Our door-trim customer needs a rocker switch that drives a car's power window up and down. It is pressed by finger from the cabin and sits in the door panel.

1. Volume: 100,000 a year.
2. Pressing one end raises the window, the other lowers it. Each end moves 2 to 4 mm to a solid stop. Released, the rocker returns to within 1 degree of the middle.
3. Finger force near the end, fully pressed: 3 to 8 N.
4. 12 V DC. The full motor current passes through the switch: 10 A running, 25 A in a short stall. Loss at 10 A: at most 0.1 V.
5. At rest each motor lead connects to its own return terminal. Supply and return must never join during travel.
6. Life: 25,000 operations each way.
7. The existing harness socket takes five 3 mm round male terminals. Positions in mm (along, across the rocker, from centre): supply (0, -7.8), projecting 16.2; motor (-10, 7.8) and (10, -7.8), returns (0, 2.4) and (-10, -2.4), projecting 9. Each holds 60 N axially.
8. The trim is 7.5 to 8 mm thick, its opening 33.2 along by 33.4 across. The switch pushes in from the front with at most 100 N and resists a 50 N pull.
9. Face at most 55 x 48 mm, covering the opening's edge by 4 mm. At most 12 mm proud, pressed or not, and 21 mm deep behind the trim's face, terminals excluded.
10. Withstands a 100 N push on the rocker's middle, either end or either side.
11. Mass: at most 80 g.
12. Bright chrome face. Touchable metal stays 1 mm from live metal.
13. Humid cabin air, no sealing. Plastics rated V-0.

The maker is an automotive switchgear firm with moulding, press, casting, machining, wire-forming and assembly shops, and outside suppliers for finishing, electronics, seals, fasteners and standard electrical parts.

The designer's answer:

Positions are in mm: x along the rocker, y across it, z outward from the trim's front face.

**1. What the brief loads**

Three things are hard here: 10 A through contacts with no relay, a rocker that finds its middle within 1 degree, and a 100 N push on a body held only by the trim. The 21 mm depth limits the choice of contacts.

**2. Two leaf contacts instead of microswitches**

Two full-size changeover microswitches, about 28 x 16 x 10 each, would do the switching. On edge they need 16 mm, about 6 for their tabs and 3 for a floor that holds the pins: 25, so they stand 4 mm out in front of the trim, where the rocker swings. Laid flat they take 32 mm of a 33.4 opening, leaving 0.7 a side for wall and fixing.

I use two spring leaves. Each is riveted to a motor pin and carries one double-faced contact between a rest contact above and a feed contact below. The fixed faces are 1.95 apart and the moving contact is 1.45 thick, so it leaves one with 0.5 to go before it meets the other. Pressing one end moves one leaf; the other stays on its return. That gives reversal, and a stopped motor at rest.

The leaf is spring-temper phosphor bronze, 0.25 thick and 6 wide at root and contact. At 10 A it loses about 12 mV (0.115 µΩm over 13.5 mm, through about 1.25 mm²). The die overbends it so that it presses on its rest contact. An estimated 0.3 mm of overtravel presses the feed contact with about 4 N and allows some wear.

**3. A plunger in a V finds the middle**

Two opposed springs under the rocker could centre it. At 1.5 N/mm and 11.5 mm from the pivot they return only 2 x 1.5 x 11.5² x 0.0175 = 7 Nmm at 1 degree off. A sprung plunger in a V with 30 degree ramps gives about 5 N x tan 30 x 13.7 mm = 40 Nmm as soon as it leaves its seat. I take the plunger.

- The spring is 0.35 stainless wire, 2.2 across, with 14 active coils. Its rate is 1.48 N/mm, so shortened from 12.2 to 8.8 it gives 5 N. At full stroke it is about 7.9 long, clear of its 5.95 solid length.
- The plunger has 0.1 play over 7.5 mm of guide. Its nose can float 0.05 + 0.1/7.5 x 2.2 = 0.08 each way, which is 0.3 degrees at 13.7 mm.
- The plunger is V-0 polyester, which hardly swells. Its mould is cut to suit the actuator's measured bore, with at least 0.05 of play to slide freely and at most 0.15.
- The ramps have no notch, so the rocker cannot stay pressed.

**4. The stop bears on the trim**

The stroke is 8 degrees. The cap's skirt then meets the recess floor, its edge having dropped 2.7 mm. It lands 19 mm from the centre, outside the opening's 16.6, so the trim backs the floor. A heavy push on an end goes mostly into the panel instead of the leaf.

A push on the middle goes through the cap's bosses and props to the actuator, pivot pin, shield and base, and into six lips on the housing: two 8 wide at each end, and one 24 wide on each long side for a push on the cap's side. Shared evenly, 100 N is 100/(4 x 8 + 2 x 24) = 1.25 N per mm of lip. The round seat pushes through the centre of the lip's curve, which gives a lever of 4.375 mm at the root: 1.25 x 4.375 / (0.75²/6) = 58 MPa without friction, against roughly 220 at which zinc yields.

**5. A zinc body that closes itself**

Plated plastic would give the chrome face but could not be rolled cold over the base; it would need hooks or screws. Zinc does both. The housing is 49.5 x 43 at the bezel with walls of about 1 to 2 mm. Its lips are 0.75 thick and roll 45 degrees on a 4 mm radius: 0.375/4.375 = 8.6% strain.

The cap is also zinc, 38 x 31 with a 1.2 wall, and has a low ridge by which a finger finds the middle. Two hollow studs are flared into the actuator.

**6. Steel clips hold the trim**

Cast hooks fail. A finger 8 long and 1 thick, bent 0.4, strains by 1.5 x 1 x 0.4/8² = 0.9%, while zinc yields near 0.25%. Two clips of 0.3 stainless spring strip snap onto the body instead. Each tongue is a bow, borne at both ends, whose crest stands 0.4 beyond the opening's edge. The crest's front slope draws the bezel against the trim.

**7. The terminal block**

The base is glass-filled polyester, which swells little in humid air and so keeps the contact heights. Its floor is 3 mm thick.

- Five copper pins are pressed in. A 3.5 collar bears outside; the pin's head clamps a strip inside. A 60 N push on the collar's 4.7 mm² gives 13 MPa.
- A brass strap links the supply pin to both feed contacts. Brass tabs carry the rest contacts.
- A glass-filled nylon shield separates contacts from rocker and carries the pivot. Two unevenly spaced key posts on the base enter it, so the base seats only one way round.

**8. Processes at 100,000 a year**

- Housing and cap: die cast, tumbled and chromed. They need draft and even walls. Two slides form the clip pockets.
- Base, shield, actuator, plunger: injection moulded, with features along the pull. Side pins core the pivot holes in shield and actuator.
- Leaves and clips: progressive die, bends at four thicknesses and across the grain. A sizing stroke sets the height of the clip's crest.
- Strap and tabs: pierced and blanked flat.
- Pins: cold headed copper wire, with no undercuts.
- Pivot pin: cut from steel wire, ends squared and chamfered, zinc plated.
- Spring: coiled with closed ends.

**9. Bought parts**

Four bimetal and two trimetal contact rivets with silver-nickel faces.

**10. Assembly, contacts first**

1. Rivet the contacts into strap, leaves and tabs.
2. Press the pins into the base from behind. Lay in the strap, rivet the long pin and stake the peg. Add leaves, then tabs, and rivet the short pins orbitally; a straight press could swell their shanks in the base.
3. Set the actuator between the shield's cheeks and push the greased pivot pin through.
4. Put this unit into the housing from behind. Add the cap from the front and flare its studs through two holes in the shield.
5. Grease the seat and legs. Insert spring and plunger.
6. Put in the base, whose key posts fill those two holes. Roll the lips.
7. Slide on the clips. Test continuity, force and return.

**11. Verdict on each need**

1. Volume: met; every made piece comes from dies, moulds or wire machines.
2. Travel: met, 2.7 mm at the skirt's edge. Return: met, 0.3 to 0.4 degrees at the drawn play. At worst, with 0.15 of play, the plunger's gate flat along the rocker and the base 0.05 off centre on its key posts, it is (0.10 + 0.17/7.5 x 2.2 + 0.05)/13.7 = 0.0146, or 0.8 degrees. A nylon plunger, which needs 0.25 of play for its swelling, would reach 1.2 with the flat that way, and 0.35 of play gives 1.4 or more.
3. Finger force: to be tested. Estimated 6 N greased; run dry it would be 9 to 10 and miss. The grease must therefore be chosen to last all 25,000 operations each way, and the force measured again after them.
4. Loss: to be tested, estimated 0.04 V. Stall heating: to be tested.
5. Rest connections: met. Break before make: met for the metal, by the 0.5 gap. This may shrink to an estimated 0.37, and there is no snap action, so arcing needs the life test. Whether an arc can outlast the crossing and join supply to return isn't shown: it must be timed at 25 A on a slow release, and the gap widened if it does.
6. Life: to be tested under motor load, and the return measured again afterwards, as the polyester plunger rubs on polyester. The leaf has little fatigue margin at the tolerance end, and wear allowance is only about 0.15 mm.
7. Terminal pattern: met. 60 N hold: to be tested.
8. Insertion: to be tested, estimated 60 to 80 N. Pull: to be tested, estimated 60 to 85 N as drawn and 50 at worst. Without the sizing stroke in the clip's die it would be 40 at worst, and a higher crest would overstrain the clip at the other end. The stroke has to more than halve the crest's scatter over the housing, as 60 - (60 - 40)/2 = 50 N. That only just reaches the need, on an estimate, so clips with the lowest crests must pass a pull test at both trim thicknesses.
9. Face: met, 49.5 x 43, covering the edge by at least 4.7. Height: met, 9 at rest and about 10 pressed. Depth: met, 18.5.
10. 100 N push: to be tested at the middle, ends and sides; the lips calculate at 58 MPa for a central push. With end lips only, a push on one side, 13.3 from the centre, would put about 100 x (13.3 + 12.5)/(6 + 12.5)/2 = 70 N on each of the two nearer ones. Without friction that is 70 x 4.375/(8 x 0.75²/6) = 408 MPa, past yield. The long side's lip shares this push. Each lip gives in proportion to its distance from the far shoulder: 21.2 for the side lip, taken at its curve's centre, and 18.5 and 6.5 for the end lips. The side lip then carries 100 x 25.8 x 21.2/(24 x 21.2² + 16 x 18.5² + 16 x 6.5²) = 3.23 N per mm, or 151 MPa, and the end lips less. If it bore the push alone it would reach 100 x 25.8/21.2/24 = 5.07 N per mm, or 237 MPa, and might take a slight set before the end lips helped, so the test must look for one.
11. Mass: met, 70 g.
12. Chrome face: met. Live clearance: met, 1.8 mm at the leaves' roots.
13. V-0 plastics: met. Humidity: to be tested; the plunger is polyester, as a nylon one would swell into its play.

Two trade-offs remain. The raised end of the skirt stands 1.2 mm above the bezel at full stroke, opening a gap. Motor and return pins differ by only 0.36 mm at the shoulder, so they must be fed apart.

design.py (build123d, millimetres) builds the pieces and their assembly, and ends with product, the parts list, where each made piece names the folder of its shop programs. Its other words: bodies: what moves as one, the first standing still; joins: how the copies of a body hold; joints: a tree, each at 0 in the pose drawn; holds_by: the pair that keeps a setting, or hand, or load; flexible: thin and springy; stops: copies that meet at the end of a range; followers: pushed along until they touch; springs: their two ends; order: each copy with the way it comes from, and how far; show: about six seconds of the product at work; stands: false if it is held, hung or bolted down; mounted: what a wall, door or bench holds; set: formed after fitting; bends: pressed aside as the other moves; part_of: the larger machine; limbs: a latch, tab or flap that bends as part of its piece; yearly: how many are made in a year; spec: the ratings, loads, sizes and flows of such a product.

FILE: design.py
"""Momentary rocker switch for a car's power window: 12 V, 10 A, five pins, reversing.

The pieces are drawn with x along the rocker, y across it and z out of the door panel; z = 0 is the bezel's back.
"""
from math import atan2, cos, degrees, dist, radians, sin, tan

from build123d import *


DRAFT, CORE_DRAFT, FINE_DRAFT = 1, 1.5, 0.5  # the body's sides taper by DRAFT
PLAY, RUNNING_PLAY = 0.1, 0.1  # of a rivet in its hole, and of the pivot pin in its bearings

# Rocker cap
CAP_L, CAP_R = 38, 1.6
CAP_W, CAP_WALL = 31, 1.2
CROWN = [(0, 6), (2.2, 6.85), (4.4, 7.7), (6.5, 8.25), (8.7, 8.5)]  # inset from the skirt, height
CAP_EDGE_R = 0.8
RIDGE_L, RIDGE_H = 3.2, 0.45
RIDGE_W = 12
STUDS = [(-7, 1.2), (9.5, 1.2)]  # unevenly placed: the base's key posts stand under them
STUD_D, STUD_BORE, STUD_BOSS_D, FLARE_D, FLARE_H = 3.6, 2.3, 5, 4, 1  # hollow studs, flared lightly into countersinks
PROP_Y, PROP_D = 8.2, 2.8
PIVOT_Z, PIVOT_D, PIVOT_L, PIVOT_CHAMFER, STROKE = 2, 2.5, 23.8, 0.2, 8

# Housing
BEZEL_L, BEZEL_R, BEZEL_EDGE_H, BEZEL_H, BEZEL_EDGE_R = 49.5, 3.2, 2.7, 5.1, 2.3
LIP_W, LIP_H, LIP_BLEND = 0.7, 0.5, 1.2
BEZEL_W = 43
RECESS_L, RECESS_W, RECESS_FLOOR = CAP_L + 1.4, CAP_W + 1, 1  # with the gap in which the cap rocks
GROOVE_WALL, GROOVE_H = 1.3, 2  # coring in the bezel's back
BODY_L, BODY_R, RIM_Z, ROOT_R = 32.8, 0.8, -14.5, 0.3
BODY_W = 28
MOUTH_L, MOUTH_W, SHOULDER_Z, BORE_L, BORE_W = 30.2, 25.4, -7, 29.3, 24.8
EAR_L, EAR_T, EAR_TOP = 5, 1.4, 3.5  # they block the pivot pin's ends
RIB_X, RIB_W, LUG_L, LUG_W, CATCH_Z, CATCH_W = 10.8, 1.5, 4.5, 3.6, -9.8, 2
RIB_EDGE, CATCH_LEAD = 0.25, 1
RIB_H, LUG_H, LUG_GAP, CATCH_H = 1.9, 2.6, 1.5, 0.35  # heights above the wall
CRIMP_Y, CRIMP_W, CRIMP_T, CRIMP_R, CRIMP_ANGLE = 6, 8, 0.75, 4, 45  # thin lips on the rim, rolled over the base with under 9% strain
SIDE_CRIMP_W = 24  # a wide lip on each long side shares a push on the cap's side
# The skirt's end meets the floor of the recess at full stroke
SKIRT_Z = PIVOT_Z + (RECESS_FLOOR - PIVOT_Z + CAP_L / 2 * sin(radians(STROKE))) / cos(radians(STROKE))

# Panel clip, drawn with y back from the bezel and z off the housing's wall.
# Its tongue is a bow whose end slides on the wall; it grips trim 7.5 to 8 thick, in an opening of 33.2 x 33.4
CLIP_W, TAB_END, MIDDLE_END, TAB_BEND, TAB_W, SLIT_W, SLIT_END = 21.1, 0.45, 0.1, 2.4, 5.2, 0.8, 3
FOOT_END, FOOT_BEND, FOOT_W, SLOT_X, SLOT_W, SLOT_END = 9.7, 6.2, 1.6, 6.1, 2.2, 4.4
TONGUE_BEND, CREST_Y, TONGUE_END, TONGUE_W = 5.8, 8.2, 12.6, 13.8
CLIP_T, CLIP_BEND_R, TAB_RISE, CREST_RISE, TONGUE_END_Z = 0.3, 1.2, 1.1, 2.1, 0.25  # spring-temper strip
CLIP_PRELOAD = 2  # degrees by which the free legs are bent into the wall
SPINE_Z, FOOT_Z = LUG_GAP - CLIP_T / 2, CLIP_T / 2
ARCH = [(TAB_END, FOOT_Z), (TAB_BEND, SPINE_Z), (FOOT_BEND, SPINE_Z), (FOOT_END, FOOT_Z)]  # outer tabs, and legs that end at the catches
BOW = [(MIDDLE_END, SPINE_Z + TAB_RISE), (TAB_BEND, SPINE_Z), (TONGUE_BEND, SPINE_Z),
       (CREST_Y, SPINE_Z + CREST_RISE), (TONGUE_END, TONGUE_END_Z)]  # middle tab, which stops against the bezel, and tongue

# Base
BASE_L, BASE_R, BACK_Z = 31.4, 0.8, -18.5
BASE_W = 26.6
FLANGE_Z = RIM_Z - 0.2  # clear of the rim, so that the crimps clamp base and shield on the housing's shoulder
SPIGOT_L, SPIGOT_W = MOUTH_L - 2 * PLAY, MOUTH_W - 2 * PLAY
ROOM_L, ROOM_W, DECK_Z, WALL_TOP = 27, 22.8, -15.5, -9
POST_D, FENCE_T, FENCE_H, FENCE_PLAY, LEAF_FENCE_L = 4.6, 1.2, 0.8, 0.02, 6
KEY_D = 3.1  # posts that locate the shield, close its punch holes and let the base in one way only
WELL_X, WELL_L, WELL_W, WELL_H = 10.6, 4.4, 4, 1.5  # room for a leaf's tail
SEAT_L, SEAT_W, SEAT_ANGLE = 6.2, 2.4, 30
RELIEF_D, RELIEF_H, RELIEF_ANGLE = 5, 1.5, 30  # room for the plunger's cone wherever it floats across the seat

# Pins, for a harness socket with 3 mm round female terminals in rows 10 mm apart
PIN_D, PIN_PITCH, SHORT_PIN, LONG_PIN = 3, 10, 9, 16.2
TIP_D, TIP_L, COLLAR_D, COLLAR_H = 2.4, 1.2, 3.5, 0.8
SHANK_D, TENON_D, HEAD_D, HEAD_H = 2.4, 1.8, 3, 0.7  # a strip is riveted between shoulder and head, metal on metal
KNURL_D, KNURL_L = 2.53, 2.4  # a straight knurl, drawn at its mean diameter; its teeth cut into the base's floor
LANE_Y, RETURN_Y = 7.8, 2.4
FEED_PIN = (0, -LANE_Y)
MOTOR_PINS = [(-PIN_PITCH, LANE_Y), (PIN_PITCH, -LANE_Y)]
RETURN_PINS = [(0, RETURN_Y), (-PIN_PITCH, -RETURN_Y)]

# Contact set: each leaf joins a motor pin to its return pin at rest, and to the feed pin when pressed
CONTACT_X, CONTACT_D, CONTACT_H, CONTACT_DOME, CONTACT_GAP = 3.5, 3, 0.6, 0.2, 0.5
STEM_D, CLINCH_D, CLINCH_H, REST_FACE_D = 1.5, 2.2, 0.4, 2.5
STRAP_T, STRAP_W, STRAP_X, REST_HEEL = 0.61, 4, 5.3, 1.8
STAKE_AT, STAKE_D, STAKE_HEAD_D, STAKE_HEAD_H = (STRAP_X, 3), 1.5, 2.5, 0.6  # holds the strap's far end down
LEAF_T, LEAF_W, LEAF_BEND_R, LEAF_HEEL, LEAF_BEND, LEAF_L = 0.25, 6, 1, 3.2, 3.2, 22.3  # spring-temper strip (H08)
WAIST_W, TAIL_W, BLADE_R = 4.2, 1.8, 2
BLADE_WIDTHS = [(5.8, LEAF_W), (7, WAIST_W), (8.5, WAIST_W), (12, LEAF_W), (14.5, LEAF_W), (17.7, TAIL_W)]  # from the rivet
TAIL_BEND, TAIL_SLOPE = 15.5, 7  # the leg slides up this slope, which lengthens its stroke
LEAF_PRELOAD = 4.5  # degrees that the free blade stands above its fitted place
CONTACTS = [(CONTACT_X, LANE_Y), (-CONTACT_X, -LANE_Y)]
BLADE_Z = DECK_Z + STRAP_T + 2 * CONTACT_H + CONTACT_GAP
REST_Z = BLADE_Z + LEAF_T + 2 * CONTACT_H
RIVET_Z = REST_Z + STRAP_T
ROOT_Z = RIVET_Z - LEAF_T
LEAF_DROP, LEAF_REACH = ROOT_Z - BLADE_Z, PIN_PITCH + CONTACT_X
TAIL_DROP = (LEAF_L - TAIL_BEND) * tan(radians(TAIL_SLOPE))
LEAF_LINE = [(x, LEAF_T / 2 - drop) for x, drop in (
    (-LEAF_HEEL, 0), (LEAF_BEND, 0), (LEAF_BEND + LEAF_DROP, LEAF_DROP), (TAIL_BEND, LEAF_DROP), (LEAF_L, LEAF_DROP + TAIL_DROP))]
SHORT_TAB, LONG_TAB = (dist(pin, contact) for pin, contact in zip(RETURN_PINS, CONTACTS))
REST_PLACES = [Pos(x, y, REST_Z) * Rot(0, 0, degrees(atan2(v - y, u - x))) for (x, y), (u, v) in zip(RETURN_PINS, CONTACTS)]

# Actuator, shield, plunger and spring
PLATE_L, PLATE_W, PLATE_Z, PLATE_TOP = 26, 19.5, 3.6, 5.2
HUB_W, HUB_Z, BEARING_L, TROUGH_W = 5.6, -0.8, 3, 3.1
LEG_X, LEG_L, LEG_W, WEB_T, WEB_Z = 11.5, 2.4, 2.2, 1.4, -5
LEG_R, LASH = 0.85, 0.25  # at rest the legs stand clear of the leaves by more than the rocker's play, which is 0.17 here at worst
LEG_END = BLADE_Z + LEAF_T - (PIN_PITCH + LEG_X - TAIL_BEND) * tan(radians(TAIL_SLOPE)) + LASH
TUBE_Y, TUBE_D, TUBE_END = -3, 7.6, -9.5
CHEEK_Y, CHEEK_L, CHEEK_T, CHEEK_TOP, CHEEK_TOP_L = 10.85, 20, 2.2, 4.7, 3
TUBE_BORE, PLUNGER_PLAY = 5.4, 0.1  # 0.05 to 0.15: the plunger's mould is cut to suit the bore as measured
GATE_FLAT = 0.6  # deep enough for a gate's stub of 0.5
PLUNGER_D = TUBE_BORE - PLUNGER_PLAY
GATE_X = PLUNGER_D / 2 - GATE_FLAT
PLUNGER_TOP, CUP_D, CUP_FLOOR, NOSE_R, NOSE_Z = -2, 2.6, -9.3, 1.2, -11.7  # a long cup round the spring
SPRING_D, SPRING_WIRE, SPRING_COILS, SPRING_FREE, SPRING_FITTED = 2.2, 0.35, 14, 12.2, 8.8


def block(length, width, radius, z_wide, z_narrow, draft=DRAFT, at=(0, 0)):
    """A drafted block with round corners, sized at its wide end."""
    with BuildPart() as part:
        with BuildSketch(Plane((*at, z_wide), x_dir=(1, 0, 0), z_dir=(0, 0, z_narrow - z_wide))):
            RectangleRounded(length, width, radius) if radius else Rectangle(length, width)
        extrude(amount=abs(z_narrow - z_wide), taper=draft)
    return part.part


def post(d, z_wide, z_narrow, draft=DRAFT, at=(0, 0)):
    """A drafted round post, sized at its wide end."""
    with BuildPart() as part:
        with BuildSketch(Plane.XZ):
            Polygon((0, z_wide), (d / 2, z_wide), (d / 2 - abs(z_narrow - z_wide) * tan(radians(draft)), z_narrow), (0, z_narrow), align=None)
        revolve(axis=Axis.Z)
    return Pos(*at) * part.part


def edges_at(builder, z):
    return builder.edges().filter_by(lambda e: all(abs(e.position_at(t).Z - z) < 0.001 for t in (0, 0.5, 1)))


def outline(corners):
    """A face from its corners (x, y, radius)."""
    with BuildSketch() as sketch:
        with BuildLine():
            Polyline([c[:2] for c in corners], close=True)
        make_face()
        for x, y, r in corners:
            if r:
                fillet(sketch.vertices().sort_by_distance((x, y, 0))[0], r)
    return sketch.sketch


def bent_strip(plane, points, thickness, radius, width):
    """Strip that follows a centre line, with this inner radius in its bends."""
    with BuildPart() as part:
        with BuildSketch(plane):
            with BuildLine():
                FilletPolyline(points, radius=radius + thickness / 2)
            trace(line_width=thickness)
        extrude(amount=width / 2, both=True)
    return part.part


def lug_window():
    """The room under a lug; a blade of the die forms it through the floor of the recess."""
    wall = BODY_W / 2 - LUG_L * tan(radians(DRAFT))
    top = RECESS_FLOOR + ROOT_R
    grow = 2 * (LUG_L + top) * tan(radians(DRAFT))
    length, width = LUG_W - RIB_W + PLAY, LUG_GAP + PLAY
    return block(length + grow, width + grow, 0, top, -LUG_L, at=(RIB_X - length / 2, wall + LUG_GAP - width / 2))


def four(solid):
    """A feature and its mirror images in the other three quarters."""
    pair = [solid, solid.mirror(Plane.YZ)]
    return pair + [s.mirror(Plane.XZ) for s in pair]


def both_sides(solid):
    """A lip or notch that is drawn at the mouth's end, set on each long side instead."""
    return [Rot(0, 0, turn) * Pos((MOUTH_W - MOUTH_L) / 2, 0, 0) * solid for turn in (90, -90)]


LIPS = [(CRIMP_Y, CRIMP_W, four), (0, SIDE_CRIMP_W, both_sides)]  # place along the rim, width, copies


def crimp_point(angle):
    """The place on a rolled lip's inner face at which it has turned so far."""
    return MOUTH_L / 2 - CRIMP_R * (1 - cos(radians(angle))), RIM_Z - CRIMP_R * sin(radians(angle))


def make_housing(crimped=True):
    wall = BODY_W / 2
    with BuildPart() as housing:
        # Bezel: a sloping frame with a rounded edge, which blends into a lip round the rocker
        add(block(BEZEL_L, BEZEL_W, BEZEL_R, 0, BEZEL_EDGE_H, 2 * DRAFT))
        lip = block(RECESS_L + 2 * LIP_W, RECESS_W + 2 * LIP_W, CAP_R + 0.2 + LIP_W, BEZEL_H - LIP_H, BEZEL_H, 40)
        loft([housing.faces().sort_by(Axis.Z)[-1], lip.faces().sort_by(Axis.Z)[0]], ruled=True)
        add(lip)
        fillet(edges_at(housing, BEZEL_EDGE_H), BEZEL_EDGE_R)
        fillet(edges_at(housing, BEZEL_H - LIP_H), LIP_BLEND)
        # Coring behind the frame, and the rocker's recess
        with BuildPart(mode=Mode.SUBTRACT) as groove:
            add(block(BEZEL_L - 2 * GROOVE_WALL, BEZEL_W - 2 * GROOVE_WALL, BEZEL_R - 1, 0, GROOVE_H, 10))
            add(block(RECESS_L + 2 * GROOVE_WALL, RECESS_W + 2 * GROOVE_WALL, BEZEL_R - 0.5, GROOVE_H, 0, 3 * DRAFT), mode=Mode.SUBTRACT)
            fillet(edges_at(groove, GROOVE_H), 2 * ROOT_R)
        with BuildPart(mode=Mode.SUBTRACT) as recess:
            add(block(RECESS_L, RECESS_W, CAP_R + 0.2, BEZEL_H, RECESS_FLOOR, CORE_DRAFT))
            fillet(edges_at(recess, RECESS_FLOOR), ROOT_R)
        # Body, open at both ends, with a shoulder for the shield
        add(block(BODY_L, BODY_W, BODY_R, 0, RIM_Z))
        fillet(edges_at(housing, 0).filter_by(lambda e: abs(e.center().X) < BODY_L / 2 + 1 and abs(e.center().Y) < wall + 1), ROOT_R)
        add(block(EAR_L, BORE_W + 2 * EAR_T, 0.5, RECESS_FLOOR, EAR_TOP, 2 * DRAFT))
        add(block(BORE_L, BORE_W, BODY_R, BEZEL_H, SHOULDER_Z, CORE_DRAFT), mode=Mode.SUBTRACT)
        add(block(MOUTH_L, MOUTH_W, 0.5, RIM_Z, SHOULDER_Z, CORE_DRAFT), mode=Mode.SUBTRACT)
        # Clip pockets: low catches behind the clip's legs, with a lead-in at the rim; ribs; and lugs over its spine
        with BuildPart(mode=Mode.PRIVATE) as pocket:
            with BuildSketch(Plane.YZ.offset(RIB_X)):
                heights = (RIM_Z, 0), (RIM_Z + CATCH_LEAD, CATCH_H), (CATCH_Z, CATCH_H), (CATCH_Z, -0.5), (RIM_Z, -0.5)
                Polygon(*[(wall + z * tan(radians(DRAFT)) + h, z) for z, h in heights], align=None)
            extrude(amount=CATCH_W, dir=(-1, 0, 0))
            chamfer(pocket.edges().group_by(Axis.X)[0].sort_by(Axis.Y)[-2:], RIB_EDGE)
            with Locations((RIB_X, wall + RIB_H, RIM_Z)):
                Box(RIB_W, RIB_H + 0.5, -RIM_Z - LUG_L, align=(Align.MIN, Align.MAX, Align.MIN))
            chamfer(pocket.edges().filter_by(Axis.Z).group_by(Axis.Y)[-1], RIB_EDGE)
            add(block(LUG_W, LUG_H + 0.5, 0, 0, -LUG_L, at=(RIB_X + RIB_W + PLAY - LUG_W / 2, wall + (LUG_H - 0.5) / 2)))
            chamfer(edges_at(pocket, -LUG_L).sort_by(Axis.Y)[-1], RIB_EDGE)
        add(four(pocket.part))
        add(four(lug_window()), mode=Mode.SUBTRACT)
        # Six lips are cast upright on the rim, and rolled in over the base
        for y, width, spread in LIPS:
            lip_at = (MOUTH_L + CRIMP_T) / 2, y
            with BuildPart(mode=Mode.PRIVATE) as crimp:
                if crimped:
                    with BuildSketch(Plane((*lip_at, RIM_Z))):
                        Rectangle(CRIMP_T, width)
                    revolve(axis=Axis((MOUTH_L / 2 - CRIMP_R, 0, RIM_Z), (0, 1, 0)), revolution_arc=CRIMP_ANGLE)
                else:
                    add(block(CRIMP_T, width, 0, RIM_Z, RIM_Z - (CRIMP_R + CRIMP_T / 2) * radians(CRIMP_ANGLE), at=lip_at))
            add(spread(crimp.part))
    return housing.part


def flare(at, play=0):
    """A stud's flared end, and its countersink, or with a negative play the spread mouth of its bore."""
    return post(FLARE_D + play, PLATE_Z, PLATE_Z + FLARE_H, degrees(atan2(FLARE_D - STUD_D, 2 * FLARE_H)), at)


def crown(wall):
    """The cap's outside, or with a wall its hollow: a skirt, and a loft up to the flat top."""
    with BuildPart() as part:
        add(block(CAP_L - 2 * wall, CAP_W - 2 * wall, CAP_R - wall / 2, SKIRT_Z, CROWN[0][1] - 0.7 * wall, 2 * DRAFT))
        sections = [part.faces().sort_by(Axis.Z)[-1]]
        for inset, z in CROWN[1:]:
            with BuildSketch(Plane.XY.offset(z - wall), mode=Mode.PRIVATE) as section:
                RectangleRounded(CAP_L - 2 * inset - wall / 2, CAP_W - 2 * inset - wall / 2, CAP_R)
            sections.append(section.sketch.face())
        loft(sections)
    return part.part


def make_rocker_cap(staked=True):
    top = CROWN[-1][1]
    with BuildPart() as cap:
        add(crown(0))
        fillet(edges_at(cap, CROWN[0][1]), CAP_EDGE_R)
        add(crown(CAP_WALL), mode=Mode.SUBTRACT)
        # Ridge by which a finger finds the middle
        add(block(RIDGE_L, RIDGE_W, 1, top, top + RIDGE_H, 20))
        fillet(edges_at(cap, top + RIDGE_H), 0.3)
        # Two props stand over the bearings and take a push on the cap's side
        for y in (-PROP_Y, PROP_Y):
            add(post(PROP_D, top - CAP_WALL, PLATE_TOP, 2 * DRAFT, (0, y)))
        # Two bosses, widened at the root, with hollow studs; a cone punch spreads each stud's mouth
        for at in STUDS:
            add(post(STUD_BOSS_D, top - CAP_WALL / 2, PLATE_TOP, 2 * DRAFT, at))
            add(post(STUD_BOSS_D + 1.4, top - CAP_WALL / 2, top - CAP_WALL - 0.4, 36, at))
            add(post(STUD_D, PLATE_TOP, PLATE_Z, 0, at))
            add(post(STUD_BORE, PLATE_Z, top - 2 * CAP_WALL, 3 * DRAFT, at), mode=Mode.SUBTRACT)
            if staked:
                add(flare(at) - post(STUD_BORE, PLATE_Z, PLATE_TOP, 0, at))
                add(flare(at, STUD_BORE - STUD_D), mode=Mode.SUBTRACT)
    return cap.part


def clip_half(tab_end, middle_end, foot_end, tongue_end):
    """Corners of one half of the clip, from the middle tab round to the tongue."""
    tab, edge = TAB_W / 2, CLIP_W / 2
    return [(tab, middle_end, 0.4), (tab, SLIT_END, 0.35), (tab + SLIT_W, SLIT_END, 0.35), (tab + SLIT_W, tab_end, 0.4),
            (edge, tab_end, 0.4), (edge, foot_end, 0.3), (edge - FOOT_W, foot_end, 0.3),
            (SLOT_X + SLOT_W / 2, SLOT_END, 1), (SLOT_X - SLOT_W / 2, SLOT_END, 0.9), (TONGUE_W / 2, tongue_end, 0.3)]


def make_panel_clip():
    half = clip_half(TAB_END - PLAY, MIDDLE_END - PLAY, FOOT_END + PLAY, TONGUE_END + PLAY)
    slit = (TAB_W + SLIT_W) / 2
    divide = [(slit, -1, 0), (slit, SLIT_END + 0.3, 0), (SLOT_X, SLOT_END - 0.3, 0), (SLOT_X, SLOT_END + 0.5, 0), (CLIP_W / 2 - FOOT_W, TONGUE_END + 1, 0)]
    plan, middle = (extrude(outline(c + [(-x, y, r) for x, y, r in c[::-1]]), 5, both=True) for c in (half, divide))
    with BuildPart() as clip:
        add(bent_strip(Plane.YZ, ARCH, CLIP_T, CLIP_BEND_R, CLIP_W + 1))
        add(middle, mode=Mode.SUBTRACT)
        add(bent_strip(Plane.YZ, BOW, CLIP_T, CLIP_BEND_R, CLIP_W + 1) & middle)
        add(plan, mode=Mode.INTERSECT)
    return clip.part

def make_base(staked=True):
    seat_z = NOSE_Z - NOSE_R / cos(radians(SEAT_ANGLE))
    seat_rise = SEAT_L * tan(radians(SEAT_ANGLE))
    with BuildPart() as base:
        add(block(BASE_L, BASE_W, BASE_R, FLANGE_Z, BACK_Z))
        fillet(edges_at(base, BACK_Z), 0.4)
        add(block(SPIGOT_L, SPIGOT_W, 0.5, FLANGE_Z, WALL_TOP, CORE_DRAFT))
        add(block(ROOM_L, ROOM_W, BASE_R, WALL_TOP, DECK_Z), mode=Mode.SUBTRACT)
        fillet(edges_at(base, DECK_Z), 0.5)
        # Posts for the leaves, tied to the side walls, with a fence along each edge of the leaf's root;
        # wells under their tails, and gaps in which the actuator's legs swing
        for x, y in MOTOR_PINS:
            side = 1 if y > 0 else -1
            add(block(POST_D, LEAF_W + FENCE_T, 0, DECK_Z, ROOT_Z, at=(x, y)))
            for edge in (-1, 1):
                at = x - side * (LEAF_FENCE_L - POST_D + 0.2) / 2, y + edge * ((LEAF_W + FENCE_T) / 2 + FENCE_PLAY)
                add(block(LEAF_FENCE_L, FENCE_T, 0, DECK_Z, ROOT_Z + FENCE_H, FINE_DRAFT, at))
            add(block(WELL_L, WELL_W, 0.8, DECK_Z, DECK_Z - WELL_H, 5, (side * WELL_X, y)), mode=Mode.SUBTRACT)
            add(block(6, LEG_W + 1, 0, WALL_TOP, BLADE_Z, 2 * DRAFT, (side * ROOM_L / 2, side * LANE_Y)), mode=Mode.SUBTRACT)
        # Posts for the rest tabs, each with a fence across the whole of the tab's square end
        for at, place in zip(RETURN_PINS, REST_PLACES):
            add(post(POST_D, DECK_Z, REST_Z, at=at))
            add(block(FENCE_T, STRAP_W, 0, DECK_Z - REST_Z, FENCE_H, FINE_DRAFT, (-REST_HEEL - FENCE_PLAY - FENCE_T / 2, 0)).moved(place))
        # The corner of the short tab's fence is cut back, clear of the plunger
        add(post(RELIEF_D, REST_Z + FENCE_H, REST_Z + FENCE_H - RELIEF_H, RELIEF_ANGLE, (0, TUBE_Y)), mode=Mode.SUBTRACT)
        # Key posts, with a lead-in
        with BuildPart(mode=Mode.PRIVATE) as key:
            add(post(KEY_D + 2 * (WALL_TOP - DECK_Z) * tan(radians(FINE_DRAFT)), DECK_Z, SHOULDER_Z, FINE_DRAFT))
            chamfer(edges_at(key, SHOULDER_Z), 0.4)
        with Locations(STUDS):
            add(key.part)
        # V seat for the plunger
        with BuildPart() as seat:
            add(block(SEAT_L, SEAT_W, 0, DECK_Z, seat_z + seat_rise / 2 - 0.1, at=(0, TUBE_Y)))
            with BuildSketch(Plane.XZ.offset(-TUBE_Y)):
                Polygon((0, seat_z), (SEAT_L, seat_z + seat_rise), (-SEAT_L, seat_z + seat_rise), align=None)
            extrude(amount=SEAT_W, both=True, mode=Mode.SUBTRACT)
        # Peg that is staked hot over the feed strap
        tail = STAKE_HEAD_H * (STAKE_HEAD_D / STAKE_D) ** 2
        add(post(STAKE_D, DECK_Z, DECK_Z + STRAP_T + (0 if staked else tail), FINE_DRAFT, STAKE_AT))
        if staked:
            add(post(STAKE_HEAD_D, DECK_Z + STRAP_T, DECK_Z + STRAP_T + STAKE_HEAD_H, 10, STAKE_AT))
        # Pin holes, and pockets for the clinched ends of the feed contacts
        for at in [FEED_PIN, *MOTOR_PINS, *RETURN_PINS]:
            add(post(SHANK_D + PLAY, BACK_Z, RIVET_Z, 0, at), mode=Mode.SUBTRACT)
        for at in CONTACTS:
            add(post(CLINCH_D + 0.3, DECK_Z, DECK_Z - CLINCH_H - 0.2, 5, at), mode=Mode.SUBTRACT)
        # Notches with a round seat for the housing's lips
        start, end = crimp_point(20), crimp_point(CRIMP_ANGLE + 5)
        for y, width, spread in LIPS:
            with BuildPart(mode=Mode.PRIVATE) as notch:
                with BuildSketch(Plane.XZ.offset(-y)):
                    with BuildLine():
                        RadiusArc(start, end, CRIMP_R)
                        Polyline(end, (end[0] - 0.1, BACK_Z), (BASE_L, BACK_Z), (BASE_L, FLANGE_Z), (SPIGOT_L / 2, FLANGE_Z), start)
                    make_face()
                extrude(amount=width, both=True)
                add(block(8, width + 0.6, 0, BACK_Z, WALL_TOP, at=(BASE_L / 2, y)), mode=Mode.INTERSECT)
            add(spread(notch.part), mode=Mode.SUBTRACT)
    return base.part


def pin_profile(length, seat):
    """Radius and height of a pin, from its tip to the shoulder on which its strip lies."""
    return [(0, -length), (TIP_D / 2 - 0.15, -length), (TIP_D / 2, -length + 0.15), (PIN_D / 2, -length + TIP_L),
            (PIN_D / 2, -COLLAR_H - 0.15), (COLLAR_D / 2, -COLLAR_H + 0.15), (COLLAR_D / 2, 0),
            (KNURL_D / 2, 0), (KNURL_D / 2, KNURL_L), (SHANK_D / 2, KNURL_L + 0.3), (SHANK_D / 2, seat - BACK_Z)]


def terminal(length, seat, strip):
    shoulder = seat - BACK_Z
    grip = shoulder + strip
    with BuildPart() as pin:
        with BuildSketch(Plane.XZ) as section:
            Polygon(*pin_profile(length, seat), (TENON_D / 2, shoulder), (TENON_D / 2, grip), (HEAD_D / 2, grip),
                    (HEAD_D / 2, grip + HEAD_H), (0, grip + HEAD_H), align=None)
            fillet(section.vertices().sort_by_distance((HEAD_D / 2, grip + HEAD_H, 0))[0], 0.5)
        revolve(axis=Axis.Z)
    return pin.part


def make_long_pin():
    return terminal(LONG_PIN, DECK_Z, STRAP_T)


def make_motor_pin():
    return terminal(SHORT_PIN, ROOT_Z, LEAF_T)


def make_return_pin():
    return terminal(SHORT_PIN, REST_Z, STRAP_T)


def contact_head(d):
    with BuildPart() as head:
        Cylinder(d / 2, CONTACT_H, align=(Align.CENTER, Align.CENTER, Align.MIN))
        dome = (d ** 2 / 4 + CONTACT_DOME ** 2) / (2 * CONTACT_DOME)
        with Locations((0, 0, CONTACT_H - dome)):
            Sphere(dome, mode=Mode.INTERSECT)
    return head.part


def make_fixed_contact():  # a bimetal rivet as set: copper, with 0.3 of silver-nickel on its head
    with BuildPart() as contact:
        add(contact_head(CONTACT_D))
        add(post(STEM_D, 0, -STRAP_T, 0))
        add(post(CLINCH_D, -STRAP_T, -STRAP_T - CLINCH_H, 15))
    return contact.part


def make_moving_contact():  # a trimetal rivet as set: its silver-nickel foot is coined into the smaller face, which meets the rest contact
    with BuildPart() as contact:
        add(contact_head(CONTACT_D))
        add(post(STEM_D, 0, -LEAF_T, 0))
        add(contact_head(REST_FACE_D).mirror(Plane.XY.offset(-LEAF_T / 2)))
    return contact.part


def pierced(corners, holes):
    """A flat outline with its holes (diameter, place)."""
    with BuildSketch() as sketch:
        add(outline(corners))
        for d, at in holes:
            with Locations(at):
                Circle(d / 2, mode=Mode.SUBTRACT)
    return sketch.sketch


def strap_flat():
    x, y, w = CONTACT_X, LANE_Y, STRAP_W / 2
    corners = [(-x - w, -y - w, 1.5), (STRAP_X + w, -y - w, 1.5), (STRAP_X + w, y - w, 1), (x + w, y + w, 1), (x - w, y + w, 1.5),
               (x - w, y - w, 1), (STRAP_X - w, y - w, 0.5), (STRAP_X - w, -y + w, 0.5), (-x - w, -y + w, 1.5)]
    return corners, [(TENON_D + PLAY, FEED_PIN), (STAKE_D + PLAY, STAKE_AT), *((STEM_D + PLAY, at) for at in CONTACTS)]


def tab_flat(reach):
    w = STRAP_W / 2
    corners = [(-REST_HEEL, -w, 0.35), (reach + w, -w, 1.8), (reach + w, w, 1.8), (-REST_HEEL, w, 0.35)]
    return corners, [(TENON_D + PLAY, (0, 0)), (STEM_D + PLAY, (reach, 0))]


def brass_strip(flat):
    with BuildPart() as strip:
        extrude(pierced(*flat), STRAP_T)
    return strip.part


def make_feed_strap():
    return brass_strip(strap_flat())


def make_short_rest_tab():
    return brass_strip(tab_flat(SHORT_TAB))


def make_long_rest_tab():
    return brass_strip(tab_flat(LONG_TAB))


def leaf_half(end, stretch=0):
    """Corners of one edge of the leaf: wide at root and contact, where it is bent most. The blade lies further out in the flat."""
    return [(-LEAF_HEEL, LEAF_W / 2, 0.4), *((x + stretch, width / 2, BLADE_R) for x, width in BLADE_WIDTHS), (end, TAIL_W / 2, 0.3)]


def make_leaf():
    half = leaf_half(LEAF_L)
    plan = pierced([(x, -y, r) for x, y, r in half] + half[::-1], [(TENON_D + PLAY, (0, 0)), (STEM_D + PLAY, (LEAF_REACH, 0))])
    with BuildPart() as leaf:
        add(bent_strip(Plane.XZ, LEAF_LINE, LEAF_T, LEAF_BEND_R, LEAF_W))
        extrude(plan, LEAF_L, both=True, mode=Mode.INTERSECT)
    return leaf.part


def make_shield():
    narrow = 2 * (WALL_TOP - FLANGE_Z) * tan(radians(CORE_DRAFT))
    swing = (PIVOT_Z - WALL_TOP) * tan(radians(STROKE))
    with BuildPart() as shield:
        add(block(SPIGOT_L - narrow, SPIGOT_W - narrow, 0.5, WALL_TOP, SHOULDER_Z, CORE_DRAFT))
        # Openings for the actuator's tube and legs, and for the punches that flare the cap's studs, which the key posts then fill
        with BuildSketch(Plane.XY.offset(WALL_TOP)):
            with Locations((0, TUBE_Y)):
                SlotCenterToCenter(2 * swing, TUBE_D + 0.2)
            with Locations((SPIGOT_L / 2, LANE_Y), (-SPIGOT_L / 2, -LANE_Y)):
                RectangleRounded(SPIGOT_L - 2 * (LEG_X - swing - LEG_L / 2 - 0.6), LEG_W + 0.6, 0.9)
            with Locations(STUDS):
                Circle((KEY_D + PLAY) / 2)
        extrude(amount=SHOULDER_Z - WALL_TOP, mode=Mode.SUBTRACT)
        # Cheeks that carry the pivot pin
        for y in (-CHEEK_Y, CHEEK_Y):
            with BuildSketch(Plane((0, y, SHOULDER_Z))):
                Rectangle(CHEEK_L, CHEEK_T)
            with BuildSketch(Plane((0, y, CHEEK_TOP))):
                Rectangle(CHEEK_TOP_L, CHEEK_T - 0.25)
            loft(ruled=True)
        with Locations((0, 0, PIVOT_Z)):
            Cylinder((PIVOT_D + RUNNING_PLAY) / 2, BODY_W, rotation=(90, 0, 0), mode=Mode.SUBTRACT)
    return shield.part


def make_actuator():
    with BuildPart() as actuator:
        add(block(PLATE_L, PLATE_W, 0.3, PLATE_TOP, PLATE_Z, FINE_DRAFT))
        add(block(HUB_W, PLATE_W, 0, PLATE_TOP, HUB_Z, FINE_DRAFT))
        add(post(TUBE_D, PLATE_Z, TUBE_END, at=(0, TUBE_Y)))
        # Two round-nosed legs, each braced by a web
        with BuildPart(mode=Mode.PRIVATE) as leg:
            add(block(LEG_L, LEG_W, 0, PLATE_Z, LEG_END, at=(LEG_X, LANE_Y)))
            fillet(leg.edges().filter_by(Axis.Y).group_by(Axis.Z)[0], LEG_R)
            with BuildSketch(Plane((LEG_X / 2, LANE_Y, PLATE_Z))):
                Rectangle(LEG_X, WEB_T)
            with BuildSketch(Plane((LEG_X - 0.5, LANE_Y, WEB_Z))):
                Rectangle(1, WEB_T - 0.3)
            loft(ruled=True)
        add([leg.part, leg.part.rotate(Axis.Z, 180)])
        # The pin bears at both sides and lies free in a trough between them
        add(block(TROUGH_W, PLATE_W - 2 * BEARING_L, 0, PLATE_TOP, PIVOT_Z - TROUGH_W / 2), mode=Mode.SUBTRACT)
        with Locations((0, 0, PIVOT_Z)):
            Cylinder((PIVOT_D + RUNNING_PLAY) / 2, BODY_W, rotation=(90, 0, 0), mode=Mode.SUBTRACT)
        # The bore tapers as the plunger does, so that their play is even
        add(post(TUBE_BORE, TUBE_END, CUP_FLOOR + SPRING_FITTED, FINE_DRAFT, (0, TUBE_Y)), mode=Mode.SUBTRACT)
        for at in STUDS:
            add([post(STUD_D + PLAY, PLATE_TOP, PLATE_Z, 0, at), flare(at)], mode=Mode.SUBTRACT)
    return actuator.part


def make_plunger():
    with BuildPart() as plunger:
        add(post(PLUNGER_D, TUBE_END, PLUNGER_TOP, FINE_DRAFT))
        chamfer(edges_at(plunger, PLUNGER_TOP), 0.15)
        add(post(CUP_D, PLUNGER_TOP, CUP_FLOOR, FINE_DRAFT), mode=Mode.SUBTRACT)
        with BuildSketch(Plane.XZ):
            with BuildLine():
                flank = (NOSE_R * cos(radians(25)), NOSE_Z - NOSE_R * sin(radians(25)))
                Polyline((0, NOSE_Z - NOSE_R), (0, TUBE_END), (PLUNGER_D / 2, TUBE_END), flank)
                RadiusArc(flank, (0, NOSE_Z - NOSE_R), NOSE_R)
            make_face()
        revolve(axis=Axis.Z)
        # A flat down one side, drafted both ways from the shoulder, keeps the gate's stub off the bore
        with BuildSketch(Plane.XZ):
            flat = [(GATE_X - abs(z - TUBE_END) * tan(radians(FINE_DRAFT)), z) for z in (PLUNGER_TOP, TUBE_END, NOSE_Z)]
            Polygon(*flat, (PLUNGER_D, NOSE_Z), (PLUNGER_D, PLUNGER_TOP), align=None)
        extrude(amount=PLUNGER_D / 2, both=True, mode=Mode.SUBTRACT)
    return plunger.part


def make_spring():
    with BuildPart() as spring:
        with BuildSketch():
            Circle(SPRING_D / 2)
            Circle(SPRING_D / 2 - SPRING_WIRE, mode=Mode.SUBTRACT)
        extrude(amount=SPRING_FITTED)
    return spring.part


def make_pivot_pin():  # made to length: it floats between the housing's ears, with less room than a stock dowel's tolerance
    with BuildPart() as pin:
        Cylinder(PIVOT_D / 2, PIVOT_L, align=(Align.CENTER, Align.CENTER, Align.MIN))
        chamfer(pin.edges().filter_by(GeomType.CIRCLE), PIVOT_CHAMFER)
    return pin.part


POSE = Pos(0, 0, BEZEL_L / 2) * Rot(0, 90, 0)
FRONT, BACK, ACROSS = [1, 0, 0], [-1, 0, 0], [0, 1, 0]
SIDES = [POSE, POSE * Rot(0, 0, 180)]


def point(x, y, z):
    return list((POSE * Pos(x, y, z)).position)


if __name__ == "__main__":
    clip, motor_pin, return_pin, leaf = make_panel_clip(), make_motor_pin(), make_return_pin(), make_leaf()
    fixed, moving = make_fixed_contact(), make_moving_contact()
    assembly = Compound(children=[
        POSE * make_housing(),  # Housing-1
        POSE * make_rocker_cap(),  # Rocker cap-1
        *[side * Pos(0, BODY_W / 2, 0) * Rot(-90 - DRAFT, 0, 0) * clip for side in SIDES],  # Panel clip
        POSE * make_base(),  # Base-1
        POSE * Pos(*FEED_PIN, BACK_Z) * make_long_pin(),  # Long pin-1
        *[POSE * Pos(*at, BACK_Z) * motor_pin for at in MOTOR_PINS],  # Motor pin
        *[POSE * Pos(*at, BACK_Z) * return_pin for at in RETURN_PINS],  # Return pin
        POSE * Pos(0, 0, DECK_Z) * make_feed_strap(),  # Feed strap-1
        *[side * Pos(*MOTOR_PINS[0], ROOT_Z) * leaf for side in SIDES],  # Leaf
        POSE * REST_PLACES[0] * make_short_rest_tab(),  # Short rest tab-1
        POSE * REST_PLACES[1] * make_long_rest_tab(),  # Long rest tab-1
        *[POSE * Pos(*at, DECK_Z + STRAP_T) * fixed for at in CONTACTS],  # Fixed contact
        *[POSE * Pos(*at, REST_Z) * Rot(180, 0, 0) * fixed for at in CONTACTS],  # Fixed contact
        *[POSE * Pos(*at, BLADE_Z) * Rot(180, 0, 0) * moving for at in CONTACTS],  # Moving contact
        POSE * make_shield(),  # Shield-1
        POSE * make_actuator(),  # Actuator-1
        POSE * Pos(0, PIVOT_L / 2, PIVOT_Z) * Rot(90, 0, 0) * make_pivot_pin(),  # Pivot pin-1
        POSE * Pos(0, TUBE_Y, 0) * make_plunger(),  # Plunger-1
        POSE * Pos(0, TUBE_Y, CUP_FLOOR) * make_spring(),  # Spring-1
    ])

# A blade swings from its rest contact (1 N) to the feed contact; the last 0.3 of the leg's stroke bends its tail and presses with 4 N.
LEAF_SWING = degrees(CONTACT_GAP / (LEAF_REACH - POST_D / 2))
PINS = ["Long pin-1", "Motor pin-1", "Motor pin-2", "Return pin-1", "Return pin-2"]
TABS = {1: "Short rest tab-1", 2: "Long rest tab-1"}

product = {
    "name": "Power window rocker switch",
    "yearly": 100000,
    "pieces": {
        "Housing": {"folder": "housing", "material": "zinc", "finish": "chrome", "set": True},
        "Rocker cap": {"folder": "rocker_cap", "material": "zinc", "finish": "chrome", "set": True},
        "Panel clip": {"folder": "panel_clip", "material": "stainless spring steel 301", "finish": "blackened steel", "flexible": True},
        "Base": {"folder": "base", "material": "PBT-GF30 V0", "finish": "black plastic", "set": True},
        "Long pin": {"folder": "long_pin", "material": "copper", "finish": "copper", "set": True},
        "Motor pin": {"folder": "motor_pin", "material": "copper", "finish": "copper", "set": True},
        "Return pin": {"folder": "return_pin", "material": "copper", "finish": "copper", "set": True},
        "Feed strap": {"folder": "feed_strap", "material": "brass C260", "finish": "brass"},
        "Leaf": {"folder": "leaf", "material": "phosphor bronze", "finish": "bronze", "flexible": True},
        "Short rest tab": {"folder": "short_rest_tab", "material": "brass C260", "finish": "brass"},
        "Long rest tab": {"folder": "long_rest_tab", "material": "brass C260", "finish": "brass"},
        "Fixed contact": {"bought": "bimetal contact rivet AgNi10/Cu, head 3 x 0.6 with 0.3 of AgNi, shank 1.5 x 1.4",
                          "material": "copper", "finish": "silver", "set": True},
        "Moving contact": {"bought": "trimetal contact rivet AgNi10/Cu/AgNi10, head 3 x 0.6 with 0.3 of AgNi, shank 1.5 x 1.65 with 0.8 of AgNi",
                           "material": "copper", "finish": "silver", "set": True},
        "Shield": {"folder": "shield", "material": "PA6-GF30 V0", "finish": "black plastic"},
        "Actuator": {"folder": "actuator", "material": "PBT-GF30 V0", "finish": "black plastic"},
        "Pivot pin": {"folder": "pivot_pin", "material": "steel C45", "finish": "zinc steel"},
        "Plunger": {"folder": "plunger", "material": "PBT V0", "finish": "white plastic"},
        "Spring": {"folder": "spring", "material": "stainless steel 304", "finish": "stainless steel"},
    },
    "bodies": {"frame": ["Housing-1"], "rocker": ["Rocker cap-1", "Actuator-1"], "plunger": ["Plunger-1"]},
    "joins": [
        ["Housing-1", "Base-1", "crimp"],  # this also clamps the shield
        ["Rocker cap-1", "Actuator-1", "stake"],
        ["Long pin-1", "Feed strap-1", "stake"],
        ["Base-1", "Feed strap-1", "stake"],
        *[[pin, "Base-1", "press"] for pin in PINS],  # the knurl keeps a pin from turning; collar and riveted strip hold it endwise
        *[join for n in (1, 2) for join in (
            [f"Panel clip-{n}", "Housing-1", "snap"],
            [f"Motor pin-{n}", f"Leaf-{n}", "stake"],
            [f"Return pin-{n}", TABS[n], "stake"],
            [f"Fixed contact-{n}", "Feed strap-1", "stake"],
            [f"Fixed contact-{n + 2}", TABS[n], "stake"],
            [f"Moving contact-{n}", f"Leaf-{n}", "stake"])],
    ],
    "joints": [
        {"name": "rock", "type": "hinge", "on": "frame", "moves": "rocker", "at": point(0, 0, PIVOT_Z), "axis": ACROSS, "range": [-STROKE, STROKE],
         "holds_by": ["Plunger-1", "Base-1"]},  # the plunger in its V holds the middle only; a finger holds either end
        {"name": "plunge", "type": "slide", "on": "rocker", "moves": "plunger", "at": point(0, TUBE_Y, TUBE_END), "axis": FRONT, "range": [0, 1]},
    ],
    "limbs": [{"name": f"blade {n}", "of": f"Leaf-{n}", "box": [[POST_D / 2, -LEAF_W, -LEAF_DROP - TAIL_DROP - 1], [LEAF_L + 1, LEAF_W, 1]],
               "at": point(way * (POST_D / 2 - PIN_PITCH), way * LANE_Y, ROOT_Z + LEAF_T / 2), "axis": [0, way, 0],
               "range": [0, LEAF_SWING], "with": [f"Moving contact-{n}"]} for n, way in ((1, 1), (2, -1))],
    "stops": [{"joint": "rock", "at": end, "between": ["Rocker cap-1", "Housing-1"]} for end in (-STROKE, STROKE)],
    "followers": [{"joint": "plunge", "between": ["Plunger-1", "Base-1"], "toward": -1},
                  *[{"joint": f"blade {n}", "between": [f"blade {n}", "Actuator-1"], "toward": -1} for n in (1, 2)]],
    "bends": [[f"Leaf-{n}", "Actuator-1"] for n in (1, 2)],
    "springs": [{"copy": "Spring-1", "from": ["plunger", point(0, TUBE_Y, CUP_FLOOR)], "to": ["rocker", point(0, TUBE_Y, CUP_FLOOR + SPRING_FITTED)]}],

    "order": [
        {"put": ["Housing-1"]},
        {"group": "pivot", "steps": [
            {"put": ["Shield-1"]},
            {"put": ["Actuator-1"], "from": FRONT, "travel": 20},
            {"put": ["Pivot pin-1"], "from": ACROSS, "travel": 26}]},
        {"put": ["@pivot"], "from": BACK, "travel": 25},
        {"put": ["Rocker cap-1"], "from": FRONT, "travel": 8},
        {"put": ["Spring-1"], "from": BACK, "travel": 20},
        {"put": ["Plunger-1"], "from": BACK, "travel": 18},
        {"group": "strap", "steps": [{"put": ["Feed strap-1"]}, {"put": ["Fixed contact-1", "Fixed contact-2"], "from": FRONT, "travel": 4}]},
        *[{"group": f"leaf {n}", "steps": [{"put": [f"Leaf-{n}"]}, {"put": [f"Moving contact-{n}"], "from": BACK, "travel": 5}]} for n in (1, 2)],
        *[{"group": f"tab {n}", "steps": [{"put": [TABS[n]]}, {"put": [f"Fixed contact-{n + 2}"], "from": BACK, "travel": 4}]} for n in (1, 2)],
        {"group": "terminal block", "steps": [
            {"put": ["Base-1"]},
            {"put": PINS, "from": BACK, "travel": 12},
            *[{"put": [f"@{group}"], "from": FRONT, "travel": 10} for group in ("strap", "leaf 1", "leaf 2", "tab 1", "tab 2")]]},
        {"put": ["@terminal block"], "from": BACK, "travel": 12},
        *[{"put": [f"Panel clip-{n}"], "from": BACK, "travel": 20} for n in (1, 2)],
    ],
    "show": [{"move": {"rock": angle}, "seconds": 0.75} for angle in 2 * (STROKE, 0, -STROKE, 0)],
    "stands": False,
    "mounted": ["Housing-1"],  # the door's trim is gripped between the bezel and the clips' tongues
    "part_of": "car door",
    # The watts are those of the window motor that it switches, behind the car's own fuse or breaker
    "spec": {"volts": 12, "watts": 120, "size": [CROWN[-1][1] + RIDGE_H - BACK_Z + LONG_PIN, BEZEL_W, BEZEL_L], "grams": 70,
             "work": [{"drive": "rock", "by": "finger", "out": f"blade {n}", "travel": LEAF_SWING} for n in (1, 2)],
             "loads": [{"on": "Rocker cap-1", "newtons": 100, "way": BACK},
                       {"on": "Rocker cap-1", "newtons": 100, "way": BACK, "at": point(0, CAP_W / 2 - CROWN[1][0], CROWN[1][1])},
                       *[{"on": pin, "newtons": 60, "way": BACK} for pin in PINS]]},
}
